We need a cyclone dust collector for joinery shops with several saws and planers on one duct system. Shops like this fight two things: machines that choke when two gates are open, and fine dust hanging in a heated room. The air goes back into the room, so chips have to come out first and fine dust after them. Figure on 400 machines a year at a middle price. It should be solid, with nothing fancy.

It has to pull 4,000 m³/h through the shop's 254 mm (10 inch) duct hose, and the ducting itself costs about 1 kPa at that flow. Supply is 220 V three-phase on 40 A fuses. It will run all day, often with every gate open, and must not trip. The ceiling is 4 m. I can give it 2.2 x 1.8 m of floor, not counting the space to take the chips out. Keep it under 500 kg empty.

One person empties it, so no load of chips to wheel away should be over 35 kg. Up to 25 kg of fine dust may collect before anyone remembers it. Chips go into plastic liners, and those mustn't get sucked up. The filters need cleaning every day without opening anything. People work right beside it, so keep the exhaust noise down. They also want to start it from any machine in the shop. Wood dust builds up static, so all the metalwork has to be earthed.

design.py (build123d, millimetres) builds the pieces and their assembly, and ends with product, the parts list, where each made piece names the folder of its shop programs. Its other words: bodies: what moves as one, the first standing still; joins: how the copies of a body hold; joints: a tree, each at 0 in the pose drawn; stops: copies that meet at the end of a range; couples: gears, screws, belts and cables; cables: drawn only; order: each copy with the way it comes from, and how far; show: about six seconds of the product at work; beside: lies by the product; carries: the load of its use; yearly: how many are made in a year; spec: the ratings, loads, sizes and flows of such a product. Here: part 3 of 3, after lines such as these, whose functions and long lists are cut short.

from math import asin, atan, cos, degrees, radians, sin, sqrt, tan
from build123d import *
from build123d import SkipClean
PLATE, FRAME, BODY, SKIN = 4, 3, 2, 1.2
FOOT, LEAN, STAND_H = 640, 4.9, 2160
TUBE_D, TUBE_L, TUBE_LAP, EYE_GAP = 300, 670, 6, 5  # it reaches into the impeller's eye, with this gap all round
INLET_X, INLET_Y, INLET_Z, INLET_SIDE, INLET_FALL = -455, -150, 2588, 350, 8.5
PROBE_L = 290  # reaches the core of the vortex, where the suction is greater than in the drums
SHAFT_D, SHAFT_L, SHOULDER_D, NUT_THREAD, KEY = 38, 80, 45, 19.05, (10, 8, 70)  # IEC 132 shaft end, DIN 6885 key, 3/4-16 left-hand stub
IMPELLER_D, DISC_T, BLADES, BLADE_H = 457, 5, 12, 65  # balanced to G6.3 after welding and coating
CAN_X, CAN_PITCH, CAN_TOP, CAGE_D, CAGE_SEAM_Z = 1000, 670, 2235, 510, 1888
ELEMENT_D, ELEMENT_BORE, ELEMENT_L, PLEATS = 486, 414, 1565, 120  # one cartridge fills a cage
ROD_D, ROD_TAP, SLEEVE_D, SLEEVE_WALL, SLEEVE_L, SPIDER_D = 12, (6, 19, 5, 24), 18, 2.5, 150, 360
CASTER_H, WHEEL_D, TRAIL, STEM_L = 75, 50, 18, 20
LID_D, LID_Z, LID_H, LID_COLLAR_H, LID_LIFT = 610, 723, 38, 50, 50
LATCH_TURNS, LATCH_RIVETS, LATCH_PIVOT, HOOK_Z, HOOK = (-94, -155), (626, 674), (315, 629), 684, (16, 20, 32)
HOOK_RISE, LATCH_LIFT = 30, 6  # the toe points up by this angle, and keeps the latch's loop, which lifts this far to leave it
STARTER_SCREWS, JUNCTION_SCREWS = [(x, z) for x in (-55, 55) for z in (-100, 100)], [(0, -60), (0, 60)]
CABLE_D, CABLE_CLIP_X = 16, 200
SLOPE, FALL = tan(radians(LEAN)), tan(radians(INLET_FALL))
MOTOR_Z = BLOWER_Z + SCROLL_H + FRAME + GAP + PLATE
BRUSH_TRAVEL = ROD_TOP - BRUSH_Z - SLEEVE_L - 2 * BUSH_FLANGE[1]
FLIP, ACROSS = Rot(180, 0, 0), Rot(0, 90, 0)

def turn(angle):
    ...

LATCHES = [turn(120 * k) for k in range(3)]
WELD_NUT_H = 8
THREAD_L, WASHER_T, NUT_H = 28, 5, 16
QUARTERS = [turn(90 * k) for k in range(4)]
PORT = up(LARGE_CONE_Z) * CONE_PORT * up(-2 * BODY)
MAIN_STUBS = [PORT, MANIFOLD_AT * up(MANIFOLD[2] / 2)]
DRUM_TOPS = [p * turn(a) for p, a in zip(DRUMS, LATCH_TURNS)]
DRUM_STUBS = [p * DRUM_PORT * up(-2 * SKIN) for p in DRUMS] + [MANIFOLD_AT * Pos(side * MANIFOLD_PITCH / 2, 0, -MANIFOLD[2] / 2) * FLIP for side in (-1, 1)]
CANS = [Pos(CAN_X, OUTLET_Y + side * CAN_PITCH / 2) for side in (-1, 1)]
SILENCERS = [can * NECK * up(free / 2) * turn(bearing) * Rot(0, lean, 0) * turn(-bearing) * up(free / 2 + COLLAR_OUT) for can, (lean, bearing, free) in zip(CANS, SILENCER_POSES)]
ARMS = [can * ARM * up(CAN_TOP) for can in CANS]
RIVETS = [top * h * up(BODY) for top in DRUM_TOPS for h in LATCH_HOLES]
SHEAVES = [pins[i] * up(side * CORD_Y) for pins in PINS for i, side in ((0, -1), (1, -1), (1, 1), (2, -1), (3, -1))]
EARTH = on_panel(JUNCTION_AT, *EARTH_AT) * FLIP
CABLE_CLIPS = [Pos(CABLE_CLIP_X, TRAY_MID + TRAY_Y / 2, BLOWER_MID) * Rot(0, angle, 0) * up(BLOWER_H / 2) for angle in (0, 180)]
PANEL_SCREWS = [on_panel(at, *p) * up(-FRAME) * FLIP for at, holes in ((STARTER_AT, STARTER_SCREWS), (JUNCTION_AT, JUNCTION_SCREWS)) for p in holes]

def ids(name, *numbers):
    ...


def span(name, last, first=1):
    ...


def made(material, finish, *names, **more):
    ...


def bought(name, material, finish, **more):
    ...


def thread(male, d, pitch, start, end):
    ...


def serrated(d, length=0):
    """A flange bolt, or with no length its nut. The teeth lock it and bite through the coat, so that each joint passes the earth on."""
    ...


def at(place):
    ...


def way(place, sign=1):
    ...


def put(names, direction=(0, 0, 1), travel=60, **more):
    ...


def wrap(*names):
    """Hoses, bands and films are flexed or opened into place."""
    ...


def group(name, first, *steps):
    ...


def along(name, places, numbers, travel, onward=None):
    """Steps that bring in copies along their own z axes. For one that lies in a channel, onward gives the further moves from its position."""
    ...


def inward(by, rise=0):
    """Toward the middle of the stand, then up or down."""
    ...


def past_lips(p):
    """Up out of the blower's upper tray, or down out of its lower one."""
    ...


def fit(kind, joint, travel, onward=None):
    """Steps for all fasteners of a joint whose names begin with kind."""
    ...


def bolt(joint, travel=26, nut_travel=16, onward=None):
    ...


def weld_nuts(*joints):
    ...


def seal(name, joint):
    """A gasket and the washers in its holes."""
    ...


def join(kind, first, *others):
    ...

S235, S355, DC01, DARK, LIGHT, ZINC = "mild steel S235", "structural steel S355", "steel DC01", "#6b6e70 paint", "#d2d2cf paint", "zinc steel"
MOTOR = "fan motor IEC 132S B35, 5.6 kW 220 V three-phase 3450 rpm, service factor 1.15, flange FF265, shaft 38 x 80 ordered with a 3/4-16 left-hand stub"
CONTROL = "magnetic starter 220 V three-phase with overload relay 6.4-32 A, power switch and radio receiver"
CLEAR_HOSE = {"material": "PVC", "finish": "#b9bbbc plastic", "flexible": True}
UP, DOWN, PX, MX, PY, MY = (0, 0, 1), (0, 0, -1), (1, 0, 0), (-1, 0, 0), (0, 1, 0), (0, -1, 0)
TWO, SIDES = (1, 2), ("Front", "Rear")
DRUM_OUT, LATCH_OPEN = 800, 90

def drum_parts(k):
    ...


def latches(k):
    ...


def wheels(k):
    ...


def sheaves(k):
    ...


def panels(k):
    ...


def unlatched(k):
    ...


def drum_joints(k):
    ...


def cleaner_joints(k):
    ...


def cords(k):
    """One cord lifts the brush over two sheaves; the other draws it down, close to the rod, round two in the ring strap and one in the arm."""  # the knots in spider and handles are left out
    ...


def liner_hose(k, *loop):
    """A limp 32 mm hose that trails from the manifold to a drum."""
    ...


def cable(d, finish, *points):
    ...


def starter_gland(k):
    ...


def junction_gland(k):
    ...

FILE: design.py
def canister_steps(k):
    pulleys, spacers, side = ids("Sheave", *sheaves(k)), span("Spacer", 3 * k, 3 * k - 2), SIDES[k - 1]
    above, below = way(SILENCERS[k - 1]), way(SILENCERS[k - 1], -1)
    return [
        group(f"cage {k}", f"Canister top-{k}", put(weld_nuts(f"canister {k}"), DOWN), put(f"Rod strap-{k}", DOWN), put(f"Cap contact-{2 * k - 1}", DOWN), put(f"Neck cone-{k}"), put(f"Duct collar-{3 * k - 2}"),
              *[put(f"{name}-{k}", DOWN) for name in ("Upper cage", "Lower cage", "Cage flange")]),
        group(f"ring {k}", f"Bag ring-{k}", put(f"Ring strap-{k}", DOWN, 100), put(f"Cap contact-{2 * k}")),
        group(f"sealed ring {k}", f"@ring {k}", *[put(name, DOWN, 100) for name in (f"Ring cord guide-{k}", *pulleys[3:], *spacers[1:])], *bolt(f"strap {k}", 71), put(f"Element gasket-{2 * k}")),
        group(f"element {k}", f"Element cap-{2 * k - 1}", *[put(name, UP, ELEMENT_L) for name in panels(k)], *wrap(*span("Element strap", 2 * k, 2 * k - 1)), put(f"Element cap-{2 * k}")),
        group(f"spider {k}", f"Brush spider-{k}", put(f"Brush sleeve-{k}", UP, SLEEVE_L)),
        group(f"brush {k}", f"@spider {k}", put(f"Brush bush-{2 * k - 1}", DOWN), put(f"Brush bush-{2 * k}"), *wrap(f"Bristle ring-{k}")),
        group(f"canister {k}", f"@cage {k}", put(f"Top cord guide-{k}"), put(f"Cleaner arm-{k}"), put(span("Arm rivet", 2 * k, 2 * k - 1)), put(span("Grommet", 3 * k, 3 * k - 2)),
              *[put(name) for name in (*pulleys[:3], spacers[0])], *bolt(f"arm {k}", 72), put(f"Guide rod-{k}", DOWN, 1600), put(f"Rod screw-{k}", UP, 100),
              put(f"Element gasket-{2 * k - 1}", DOWN, 1600), put(f"@element {k}", DOWN, 1600),
              put(f"@brush {k}", DOWN, 300), put(f"@sealed ring {k}", DOWN), put(span("Ring screw", 6 * k, 6 * k - 5), DOWN, 80)),
        put(f"@canister {k}", DOWN, 100), *bolt(f"canister {k}"),
        group(f"can {k}", f"Silencer shell-{k}", put(f"Duct collar-{3 * k}", above), put(f"Silencer cap-{k}", below), put(f"Duct collar-{3 * k - 1}", below)),
        group(f"silencer {k}", f"@can {k}", *wrap(f"Silencer lining-{k}")),
        *wrap(f"{side} short duct-1"), put(f"@silencer {k}", above), *wrap(f"{side} duct-1", *span("Air duct clamp", 4 * k, 4 * k - 3)),
        *wrap(f"Dust bag-{k}", f"Bag clamp-{k}"), put([f"Raising handle-{k}", f"Return handle-{k}"], way(ARMS[k - 1] * ACROSS))]

def drum_steps(k):
    out = (MY, PY)[k - 1]
    return [
        group(f"tub {k}", f"Drum floor-{k}", put(f"Lower drum-{k}"), put(f"Drum stub-{k}", way(DRUM_STUBS[k - 1]))),
        group(f"sleeve {k}", f"Upper drum-{k}", *[put([f"Latch base-{n}", f"Latch lever-{n}"], way(DRUM_TOPS[k - 1] * t * ACROSS)) for n, t in zip(latches(k), LATCHES)],
              *along("Rivet", RIVETS, range(6 * k - 5, 6 * k + 1), 10)),
        group(f"drum {k}", f"@tub {k}", *[put([f"Caster {part}-{n}" for part in ("stem", "fork", "wheel")], DOWN) for n in wheels(k)], put(ids("Caster nut", *wheels(k))),
              put(f"Vacuum ring-{k}", UP, 420), put(f"Joint seal-{k}"), put(f"@sleeve {k}"), *wrap(f"Drum band-{k}", f"Liner-{k}")),
        group(f"lid {k}", f"Lid-{k}", put(f"Lid collar-{k}"), *[put(f"Lid hook-{n}", DOWN) for n in latches(k)], put(f"Rim seal-{k}", DOWN)),
        put(f"@drum {k}", out, DRUM_OUT), put(f"@lid {k}", aside={f"Latch lever-{n}": at(turn(LATCH_TURNS[k - 1]) * t * Pos(15, 0)) for n, t in zip(latches(k), LATCHES)}),
        {"put": [f"Drum duct-{k}", f"Drum duct end-{k}"], "in_place": "opened"}, *wrap(*span("Drum duct clamp", 2 * k, 2 * k - 1), *ids("Liner hose end", k, k + 2), *ids("Liner hose clamp", k, k + 2))]


def welds(k):
    """MIG seams of what the machine has twice."""
    return [
        *join("weld", f"Chip branch-{k}", "Chip flange-2"), *join("weld", f"Outlet branch-{k}", "Outlet flange-1"), *join("weld", f"Inlet plate-{k}", "Inlet wall-1", "Barrel-1"),
        *join("weld", f"Canister top-{k}", f"Upper cage-{k}", f"Rod strap-{k}", f"Neck cone-{k}", *weld_nuts(f"canister {k}")), *join("weld", f"Neck cone-{k}", f"Duct collar-{3 * k - 2}"),
        *join("weld", f"Lower cage-{k}", f"Upper cage-{k}", f"Cage flange-{k}"), *join("weld", f"Bag ring-{k}", f"Ring strap-{k}"), *join("weld", f"Brush spider-{k}", f"Brush sleeve-{k}"),
        *join("weld", f"Silencer shell-{k}", f"Silencer cap-{k}", f"Duct collar-{3 * k}"), *join("weld", f"Silencer cap-{k}", f"Duct collar-{3 * k - 1}"),
        *join("weld", f"Lower drum-{k}", f"Drum floor-{k}", f"Drum stub-{k}"), *join("weld", f"Lid-{k}", f"Lid collar-{k}", *ids("Lid hook", *latches(k))), *join("weld", "Manifold bottom-1", f"Drum stub-{k + 2}")]


def clamped(hose_name, clamp, spigot):
    """A hose is pushed on over its spigot, and a band is drawn tight round it."""
    return [[hose_name, spigot, "clamp"], [hose_name, clamp, "clamp"]]


def fittings(k):
    duct, short = f"{SIDES[k - 1]} duct-1", f"{SIDES[k - 1]} short duct-1"
    return [
        *join("glue", f"Silencer shell-{k}", f"Silencer lining-{k}"), *join("glue", f"Bag ring-{k}", f"Element gasket-{2 * k}"), *join("glue", f"Canister top-{k}", f"Element gasket-{2 * k - 1}"),
        # The panels' laps and the straps are bonded, and the caps are potted, with two-part polyurethane; the potting is left out
        *[item for n, name in enumerate(panels(k)) for item in join("glue", name, panels(k)[n - 1], *span("Element cap", 2 * k, 2 * k - 1), *span("Element strap", 2 * k, 2 * k - 1))],
        *join("snap", f"Canister top-{k}", f"Top cord guide-{k}"), *join("snap", f"Bag ring-{k}", f"Ring cord guide-{k}"),
        *join("weld", f"Canister top-{k}", f"Cap contact-{2 * k - 1}"), *join("weld", f"Bag ring-{k}", f"Cap contact-{2 * k}"),  # spot welds, made before coating; the springs are masked
        *join("crimp", f"Brush spider-{k}", f"Bristle ring-{k}"), *join("rests", f"Drum floor-{k}", f"Vacuum ring-{k}", f"Liner-{k}"),
        *join("clamp", f"Drum band-{k}", f"Lower drum-{k}", f"Upper drum-{k}"), *join("glue", f"Lid-{k}", f"Rim seal-{k}"), *join("glue", f"Lower drum-{k}", f"Joint seal-{k}"),
        *clamped(duct, f"Air duct clamp-{4 * k - 3}", f"Outlet branch-{k}"), *clamped(duct, f"Air duct clamp-{4 * k - 2}", f"Duct collar-{3 * k}"),
        *clamped(short, f"Air duct clamp-{4 * k - 1}", f"Duct collar-{3 * k - 1}"), *clamped(short, f"Air duct clamp-{4 * k}", f"Duct collar-{3 * k - 2}"),
        *clamped(f"Drum duct-{k}", f"Drum duct clamp-{2 * k - 1}", f"Chip branch-{k}"), *clamped(f"Drum duct end-{k}", f"Drum duct clamp-{2 * k}", f"Lid collar-{k}"),
        *clamped(f"Dust bag-{k}", f"Bag clamp-{k}", f"Bag ring-{k}"), *clamped("Suction hose-1", f"Hose clamp-{k}", ("Suction probe-1", "Main stub-1")[k - 1]),
        *[item for n in (k, k + 2) for item in clamped(f"Liner hose end-{n}", f"Liner hose clamp-{n}", f"Drum stub-{n}")],
        *join("press", f"Brush sleeve-{k}", *span("Brush bush", 2 * k, 2 * k - 1)), *join("clamp", ("Upper tray-1", "Lower tray-1")[k - 1], f"Cable clip-{k}")]


def both(function):
    return [item for k in TWO for item in function(k)]


product = {
    "name": "Two-stage cyclone dust collector, 7.5 hp",
    "yearly": 400,
    "pieces": {
        **made(S235, DARK, "Lower leg", "Foot", "Upper leg", "Lower brace", "Upper brace", "Brace plate", "Cyclone bracket", "Starter plate", "Scroll",
               "Outlet flange", "Motor plate", "Motor bracket", "Hub", "Short crossbar", "Long crossbar",
               "Cage flange", "Rod strap", "Ring strap", "Brush sleeve", "Manifold", "Manifold top", "Manifold bottom", "Main stub"),
        **made(S355, DARK, "Lower tray", "Upper tray", "Outlet frame", "Impeller disc", "Blade", "Impeller ring", "Left hanger", "Right hanger", "Canister top", "Brush spider"),
        **made("stainless steel 304", "stainless steel", "Guide rod"),
        **made(DC01, DARK, "Outlet branch", "Upper cage", "Lower cage", "Neck cone", "Duct collar", "Bag ring", "Silencer shell", "Silencer cap", "Lid", "Lid collar", "Lid hook"),
        **made(S235, LIGHT, "Barrel flange", "Tube flange", "Cone flange", "Chip flange", "Suction probe", "Drum stub", "Drum floor"),
        **made(S355, LIGHT, "Barrel", "Support flange"),
        **made(DC01, LIGHT, "Inlet wall", "Inlet plate", "Inlet collar", "Inlet spigot", "Air ramp", "Centre tube", "Large cone", "Small cone", "Chip branch",
               "Upper drum", "Vacuum ring"),
        **made(DC01, LIGHT, "Lower drum", set=True),
        **made(DC01, ZINC, "Cleaner arm", "Element cap"),
        **made("fabric", "white", "Pleat panel", "Element strap"),
        **made("foam", "black foam", "Barrel gasket", "Support gasket", "Tube gasket", "Cone gasket", "Chip gasket", "Outlet gasket", "Motor gasket", "Silencer lining"),
        "Motor": bought(MOTOR, "aluminium", "black paint", grams=45000),
        "Motor shaft": bought(MOTOR, "steel", "steel", threads=[thread(True, NUT_THREAD, 25.4 / 16, [0, 0, -SHAFT_L], [0, 0, -SHAFT_L - THREAD_L])]),
        "Key": bought("parallel key DIN 6885 10x8x70", "steel", "steel"),
        "Impeller washer": bought("thick washer 3/4 inch, 20 x 50 x 5", "steel", ZINC),
        "Impeller nut": bought("hexagon nut 3/4-16 UNF left-hand", "steel", ZINC, threads=[thread(False, NUT_THREAD, 25.4 / 16, [0, 0, 0], [0, 0, NUT_H])]),
        "Element gasket": bought("self-adhesive soft foam sealing strip 25 x 15, 1420 long", "foam", "black foam"),
        "Bristle ring": bought("ring strip brush 360 x 430, nylon bristles", "PA6", "black plastic", grams=250, flexible=True),
        "Cap contact": bought("leaf contact spring 34 x 5 x 0.3, 13 high when free", "stainless steel", "stainless steel", flexible=True),
        "Brush bush": bought("flanged wrapped bronze bush 12 x 14 x 12", "bronze", "bronze"),
        "Top cord guide": bought("nylon snap bush, bore 3.3, for a 6.4 mm hole in 3 mm sheet", "PA6", "black plastic"),
        "Ring cord guide": bought("nylon snap bush, bore 3.3, for a 6.4 mm hole in 1.2 mm sheet", "PA6", "black plastic"),
        "Grommet": bought("rubber grommet, bore 5, for an 8 mm hole in 2 mm sheet", "rubber", "black rubber"),
        "Sheave": bought("cord sheave 46 x 26 with sealed ball bearing, bore 6", "PA6", "black plastic"),
        "Spacer": bought("spacer sleeve 6.2 x 10 x 26", "steel", ZINC),
        "Raising handle": bought("cord pull handle 120, grey", "PP", "#808080 plastic"),
        "Return handle": bought("cord pull handle 120, black", "PP", "black plastic"),
        "Dust bag": bought("polyethylene dust bag 570 x 600", "LDPE", "#d8d9db plastic", flexible=True),
        "Liner": bought("polyethylene drum liner 640 x 1200", "LDPE", "clear", flexible=True),
        "Bag clamp": bought("quick-release band clamp 545", "steel", "black paint", flexible=True),
        "Front duct": {"bought": "wire-reinforced duct hose 203 x 800, front", **CLEAR_HOSE},
        "Rear duct": {"bought": "wire-reinforced duct hose 203 x 800, rear", **CLEAR_HOSE},
        "Front short duct": {"bought": "wire-reinforced duct hose 203 x 120, compressible, front", **CLEAR_HOSE},
        "Rear short duct": {"bought": "wire-reinforced duct hose 203 x 120, compressible, rear", **CLEAR_HOSE},
        **{name: {"bought": "wire-reinforced duct hose 229 x 650, compressible", **CLEAR_HOSE} for name in ("Drum duct", "Drum duct end")},
        "Suction hose": {"bought": "wire-reinforced suction hose 51 x 1100", **CLEAR_HOSE},
        "Liner hose end": {"bought": "wire-reinforced suction hose 32, cut to length", **CLEAR_HOSE},
        "Liner hose clamp": bought("worm-drive hose clamp 32", "stainless steel", "stainless steel", flexible=True),
        "Air duct clamp": bought("worm-drive hose clamp 203", "stainless steel", "stainless steel", flexible=True),
        "Drum duct clamp": bought("worm-drive hose clamp 229", "stainless steel", "stainless steel", flexible=True),
        "Hose clamp": bought("worm-drive hose clamp 51", "stainless steel", "stainless steel", flexible=True),
        "Drum band": bought("drum band clamp 584 with M8 draw bolt", "steel", LIGHT, flexible=True),
        "Rim seal": bought("self-adhesive foam sealing strip 20 x 11, 1830 long", "foam", "black foam"),
        "Joint seal": bought("self-adhesive foam sealing strip 5 x 3, 1820 long", "foam", "black foam"),
        "Caster stem": bought("swivel caster 50 with M10 stem, 40 kg", "steel", ZINC, threads=[thread(True, 10, 1.5, [0, 0, 0], [0, 0, STEM_L])]),
        "Caster fork": bought("swivel caster 50 with M10 stem, 40 kg", "steel", ZINC),
        "Caster wheel": bought("swivel caster 50 with M10 stem, 40 kg", "PP", "black plastic"),
        "Latch base": bought("adjustable over-centre toggle latch 65", "steel", ZINC),
        "Latch lever": bought("adjustable over-centre toggle latch 65", "steel", ZINC),
        "Starter": bought(CONTROL, "ABS V0", "#2c2c2e plastic", grams=2500, threads=[thread(False, 5, 0.8, [*p, 0], [*p, 12]) for p in STARTER_SCREWS]),
        "Keypad": bought(CONTROL, "PET", "white plastic"),
        "Junction box": bought("junction box 120 x 168 with four-way terminal block 40 A and cable glands", "steel", "#4a4c4e paint", grams=600, threads=[thread(False, 5, 0.8, [*p, 0], [*p, 12]) for p in JUNCTION_SCREWS]),
        "Earth lug": bought("crimp ring terminal M6, 6 mm2", "copper", "tin"),
        "Cable clip": bought("spring-steel edge clip for 16 mm cable", "spring steel", "blackened steel", flexible=True),
        "Remote": bought("hand-held radio remote with its cell", "ABS", "white plastic", grams=60),
        "Bolt M6": bought("hexagon bolt ISO 4014 M6x70, with plain shank", "steel", ZINC, threads=[thread(True, 6, 1, [0, 0, -52], [0, 0, -70])]),
        "Weld nut": bought("flanged hexagon weld nut M8, 22 x 8", "steel", DARK, threads=[thread(False, 8, 1.25, [0, 0, 0], [0, 0, WELD_NUT_H])]),
        "Bolt M8 short": serrated(8, 20), "Bolt M8": serrated(8, 25), "Bolt M8 long": serrated(8, 30), "Nut M8": serrated(8),
        "Bolt M10": serrated(10, 20), "Bolt M10 long": serrated(10, 30), "Nut M10": serrated(10),
        # Bolts in weld nuts and the ring, rod and panel screws are set with thread lock, which also seals them
        **{name: {"bought": size} for name, size in {
            "Bolt M12": "ISO4017 M12x35", "Motor washer": "ISO7089 M12", "Rod screw": "ISO4017 M6x20", "Stop washer": "ISO7089 M10",
            "Nut M6": "ISO7040 M6", "Nut M12": "ISO7040 M12", "Caster nut": "ISO7040 M10",
            "Panel screw": "ISO7045 M5x12", "Ring screw": "ISO7045 M5x16", "Rivet": "RIVET 4x3.2", "Arm rivet": "RIVET 4x5",
            "Earth stud": "STUD M6x16", "Earth nut": "ISO7040 M6"}.items()},
    },
    "bodies": {
        "frame": [],
        "impeller": ["Motor shaft-1", "Key-1", "Hub-1", "Impeller disc-1", *span("Blade", BLADES), "Impeller ring-1", "Impeller washer-1", "Impeller nut-1"],
        **{f"drum {k}": drum_parts(k) for k in TWO},
        **{f"lid {k}": [f"Lid-{k}", f"Lid collar-{k}", f"Rim seal-{k}", f"Drum duct end-{k}", f"Drum duct clamp-{2 * k}", *ids("Lid hook", *latches(k))] for k in TWO},
        **{f"latch {n}": [f"Latch lever-{n}"] for n in both(latches)},
        **{f"fork {n}": [f"Caster fork-{n}"] for n in both(wheels)},
        **{f"sheave {n}": [f"Sheave-{n}"] for n in range(1, len(SHEAVES) + 1)},
        **{f"wheel {n}": [f"Caster wheel-{n}"] for n in both(wheels)},
        **{f"brush {k}": [f"Brush spider-{k}", f"Brush sleeve-{k}", f"Bristle ring-{k}", *span("Brush bush", 2 * k, 2 * k - 1)] for k in TWO},
        **{f"raise {k}": [f"Raising handle-{k}"] for k in TWO},
        **{f"return {k}": [f"Return handle-{k}"] for k in TWO},
    },
    "joins": [
        *[[f"Lower leg-{n}", f"Foot-{n}", "weld"] for n in range(1, 5)],
        *[item for n in range(1, 5) for item in join("weld", f"Upper brace-{n}", f"Upper brace-{n % 4 + 1}", f"Brace plate-{n}", *weld_nuts("brackets")[2 * n - 2:2 * n])],
        *join("weld", "Barrel-1", "Barrel flange-1", "Support flange-1", "Inlet wall-1", "Air ramp-1"), *join("weld", "Inlet collar-1", "Inlet wall-1", "Inlet spigot-1"),
        *join("weld", "Large cone-1", "Support flange-2", "Cone flange-1", "Suction probe-1"), *join("weld", "Small cone-1", "Cone flange-2", "Chip flange-1"),
        *join("weld", "Chip branch-1", "Chip branch-2"), *join("weld", "Outlet branch-1", "Outlet branch-2"), *join("weld", "Centre tube-1", "Tube flange-1"),
        *join("weld", "Lower tray-1", "Scroll-1", "Outlet frame-1", *weld_nuts("centre tube", "blower")),
        *join("weld", "Upper tray-1", "Scroll-1", "Outlet frame-1", *weld_nuts("motor plate")), *join("weld", "Scroll-1", "Outlet frame-1"),
        *join("weld", "Motor plate-1", "Motor bracket-1"), *join("weld", "Impeller disc-1", "Hub-1", *span("Blade", BLADES)), *join("weld", "Impeller ring-1", *span("Blade", BLADES)),
        *join("weld", "Manifold-1", "Manifold top-1", "Manifold bottom-1", *weld_nuts("manifold")), *join("weld", "Manifold top-1", "Main stub-1"),
        *both(welds), *both(fittings), *join("glue", "Starter-1", "Keypad-1"), *join("press", "Starter plate-1", "Earth stud-1"),
    ],
    "joints": [{"name": "impeller", "type": "hinge", "on": "frame", "moves": "impeller", "at": [0, 0, MOTOR_Z], "axis": UP}, *both(drum_joints), *both(cleaner_joints)],
    "stops": [{"joint": f"brush {k}", "at": z, "between": [f"Brush bush-{2 * k - n}", f"{strap}-{k}"]} for k in TWO for z, n, strap in ((0, 1, "Ring strap"), (BRUSH_TRAVEL, 0, "Rod strap"))],
    "couples": [{"follows": f"{follower} {k}", "drive": f"{drive} {k}", "ratio": ratio, "cable": True} for k in TWO for follower, drive, ratio in (("brush", "raise", 1), ("return", "brush", -1))],
    "cables": [
        *both(cords),
        liner_hose(1, ((640, 470, 380), DOWN), ((900, 230, 110), (0.6, -0.7, -0.3)), ((930, -110, 40), (-0.4, -0.9, 0)), ((620, -230, 40), (-1, 0, 0.1))),
        liner_hose(2, ((630, 520, 400), DOWN), ((880, 290, 90), (0.6, -0.7, -0.3)), ((900, -20, 25), (-0.6, -0.8, 0)), ((570, -60, 25), (-0.7, 0.7, 0)), ((380, 330, 120), (-0.4, 0.9, 0.2))),
        cable(CABLE_D, "black rubber",  # motor cable: three phases and earth, 10 gauge
              ((-84, -155, MOTOR_Z + 245), MX), ((-230, -20, MOTOR_Z + 130), (0, 0.8, -0.6)), ((-120, 300, MOTOR_Z + 90), (0.7, 0.7, 0)), ((110, 410, MOTOR_Z + 130), PX),
              *[(at(clip * Pos(0, CABLE_D / 2 + 1, -8)), DOWN) for clip in CABLE_CLIPS], ((240, 350, STAND_H + 100), DOWN), ((240, 350, STAND_H - 250), DOWN),
              ((215, 150, 1500), (0, -0.8, -0.6)), ((130, -230, 1420), (-0.5, -0.8, 0)), (starter_gland(1), MY)),
        # The installer brings three phases and earth from a lockable isolator with 40 A fuses into the junction box's free gland
        cable(CABLE_D, "black rubber", (junction_gland(0), PY), ((-105, -430, 1440), (0.7, 0, 0.7)), (starter_gland(0), MY)),  # supply to the starter, four cores
        cable(5, "green plastic", (junction_gland(2), PY), ((-165, -460, 1338), PX), ((-100, -500, 1338), MY), (at(EARTH * Pos(24, 0, FRAME + 3)), MX)),  # earth lead of the frame
    ],
    "order": [
        *[group(f"leg {n}", f"Lower leg-{n}", put(f"Foot-{n}", DOWN)) for n in range(1, 5)],
        group("top frame", "Upper brace-1", *[put(f"Upper brace-{n}", way(QUARTERS[n - 1] * Rot(90, 0, 0)), 100) for n in (2, 3, 4)], *fit("Weld nut", "brackets", 12, inward(100)),
              *[put(f"Brace plate-{n}", way(q * Rot(-90, 0, 0))) for n, q in enumerate(QUARTERS, 1)]),
        group("stand", "@top frame", *[put(f"Upper leg-{n}", at(q * Pos(-1, -1)), 100) for n, q in enumerate(QUARTERS, 1)],
              *[put(f"Lower brace-{n}", way(q * Rot(-90, 0, 0)), 150) for n, q in enumerate(QUARTERS, 1)], *bolt("braces", onward=inward(150)),
              *[put(f"@leg {n}", at(q * Pos(-SLOPE, -SLOPE, -1)), 200) for n, q in enumerate(QUARTERS, 1)], *bolt("laps")),
        {"put": ["@stand"]},
        group("barrel", "Barrel-1", put("Air ramp-1", UP, 220), put("Inlet wall-1", MX, 350), put("Inlet plate-1"), put("Inlet plate-2", DOWN), put("Inlet collar-1", MX), put("Inlet spigot-1", MX),
              put("Barrel flange-1"), put("Support flange-1", DOWN)),
        group("large cone", "Large cone-1", put("Support flange-2"), put("Cone flange-1", DOWN), put("Suction probe-1", way(PORT), PROBE_L)),
        group("cyclone", "@large cone", *seal("Support gasket-1", "barrel"), put("@barrel"), *[put(name, UP, 20) for name in span("Cyclone bracket", 4)], *bolt("barrel", 32, 18)),
        put("@cyclone", UP, 500), *bolt("brackets"),
        group("upper tray", "Upper tray-1", put(weld_nuts("motor plate"), DOWN)),
        group("housing", "Lower tray-1", put(weld_nuts("centre tube", "blower")), put("Scroll-1"), put("@upper tray"), put("Outlet frame-1", PX)),
        group("centre tube", "Centre tube-1", put("Tube flange-1")),
        group("blower", "@housing", *seal("Tube gasket-1", "centre tube"), put("@centre tube", DOWN, 140), *bolt("centre tube")),
        *seal("Barrel gasket-1", "blower"), put("@blower", UP, TUBE_L), *fit("Bolt", "blower", 22, inward(9, -30)),
        group("impeller", "Impeller disc-1", put("Hub-1", DOWN, 90), put(span("Blade", BLADES), DOWN), put("Impeller ring-1", DOWN)),
        group("motor plate", "Motor plate-1", put("Motor bracket-1")),
        group("drive", "@motor plate", {"put": ["Motor-1", "Motor shaft-1"], "path": [(0, 0, 6), (0, -25, 0), (0, 0, 300)]}, *fit("Bolt", "motor", 36),
              *fit("Nut M10", "motor", 20), *fit("Motor washer", "motor", 31), *fit("Nut M12", "motor", 31), put("Key-1", PX, 20), put("@impeller", DOWN, 120), put("Impeller washer-1", DOWN), put("Impeller nut-1", DOWN)),
        *seal("Motor gasket-1", "motor plate"), put("@drive", UP, 220), *bolt("motor plate"),
        group("small cone", "Small cone-1", put("Cone flange-2"), put("Chip flange-1", DOWN)),
        group("chip outlet", "Chip flange-2", put("Chip branch-1", DOWN), put("Chip branch-2", DOWN)),
        *seal("Cone gasket-1", "cones"), put("@small cone", DOWN), *bolt("cones"), *seal("Chip gasket-1", "chip outlet"), put("@chip outlet", DOWN), *bolt("chip outlet"),
        group("twin outlet", "Outlet flange-1", put("Outlet branch-1", PX), put("Outlet branch-2", PX)),
        *seal("Outlet gasket-1", "outlet"), put("@twin outlet", PX), put("Left hanger-1", MY), put("Right hanger-1", PY), *bolt("outlet", 34, onward=past_lips),
        put("Short crossbar-1", MX, 20), *bolt("short crossbar", nut_travel=20, onward=inward(25, -80)), put(span("Long crossbar", 2), DOWN), *bolt("crossbars"),
        *both(canister_steps),
        group("manifold", "Manifold-1", *fit("Weld nut", "manifold", 12), put("Manifold top-1", way(MAIN_STUBS[1])), put("Manifold bottom-1", way(MAIN_STUBS[1], -1)),
              put("Main stub-1", way(MAIN_STUBS[1])), put(ids("Drum stub", 3, 4), way(MAIN_STUBS[1], -1))),
        put("@manifold", PX), *fit("Bolt", "manifold", 26, inward(150)), *wrap("Suction hose-1", *span("Hose clamp", 2)),
        *both(drum_steps),
        group("starter plate", "Starter plate-1", put("Earth stud-1", MY)), put("@starter plate", MY), *bolt("starter plate", onward=inward(150, 150)),
        put(["Starter-1", "Keypad-1"], MY), put("Junction box-1", MY), put(span("Panel screw", len(PANEL_SCREWS)), PY, 20), put("Earth lug-1", PY, 20), put("Earth nut-1", PY, 20),
        put("Cable clip-1", UP, 20), put("Cable clip-2", DOWN, 20), put("Remote-1"),
    ],
    "beside": ["Remote-1"],
    "carries": [{"on": ["Lower drum-1"], "newtons": 400}, {"on": ["Lower drum-2"], "newtons": 400}, {"on": span("Bag ring", 2), "newtons": 300}],  # chips and fine dust

    "spec": {"volts": 220, "watts": 5600, "rpm": 3450, "size": [None, None, 3440],
             "flows": [{"of": "air", "in": [INLET_X - 150, INLET_Y, INLET_Z], "out": at(can * Pos(ELEMENT_BORE / 4, 0, CAN_TOP - 200)), "bore": 150} for can in CANS]},
    "show": [
        {"move": {"impeller": 1440}, "seconds": 1.5, "steady": True},
        {"move": {"raise 1": 1200, "raise 2": 1200}, "seconds": 1},
        {"move": {"raise 1": 0, "raise 2": 0}, "seconds": 1},
        {"move": {f"latch {n}.slide": LATCH_LIFT for n in latches(1)}, "seconds": 0.2},
        {"move": unlatched(1), "seconds": 0.4},
        {"move": {"lid 1": LID_LIFT}, "seconds": 0.5},
        {"move": {"drum 1": DRUM_OUT, **{f"wheel {n}": degrees(2 * DRUM_OUT / WHEEL_D) for n in wheels(1)}}, "seconds": 1.5},
    ],
}
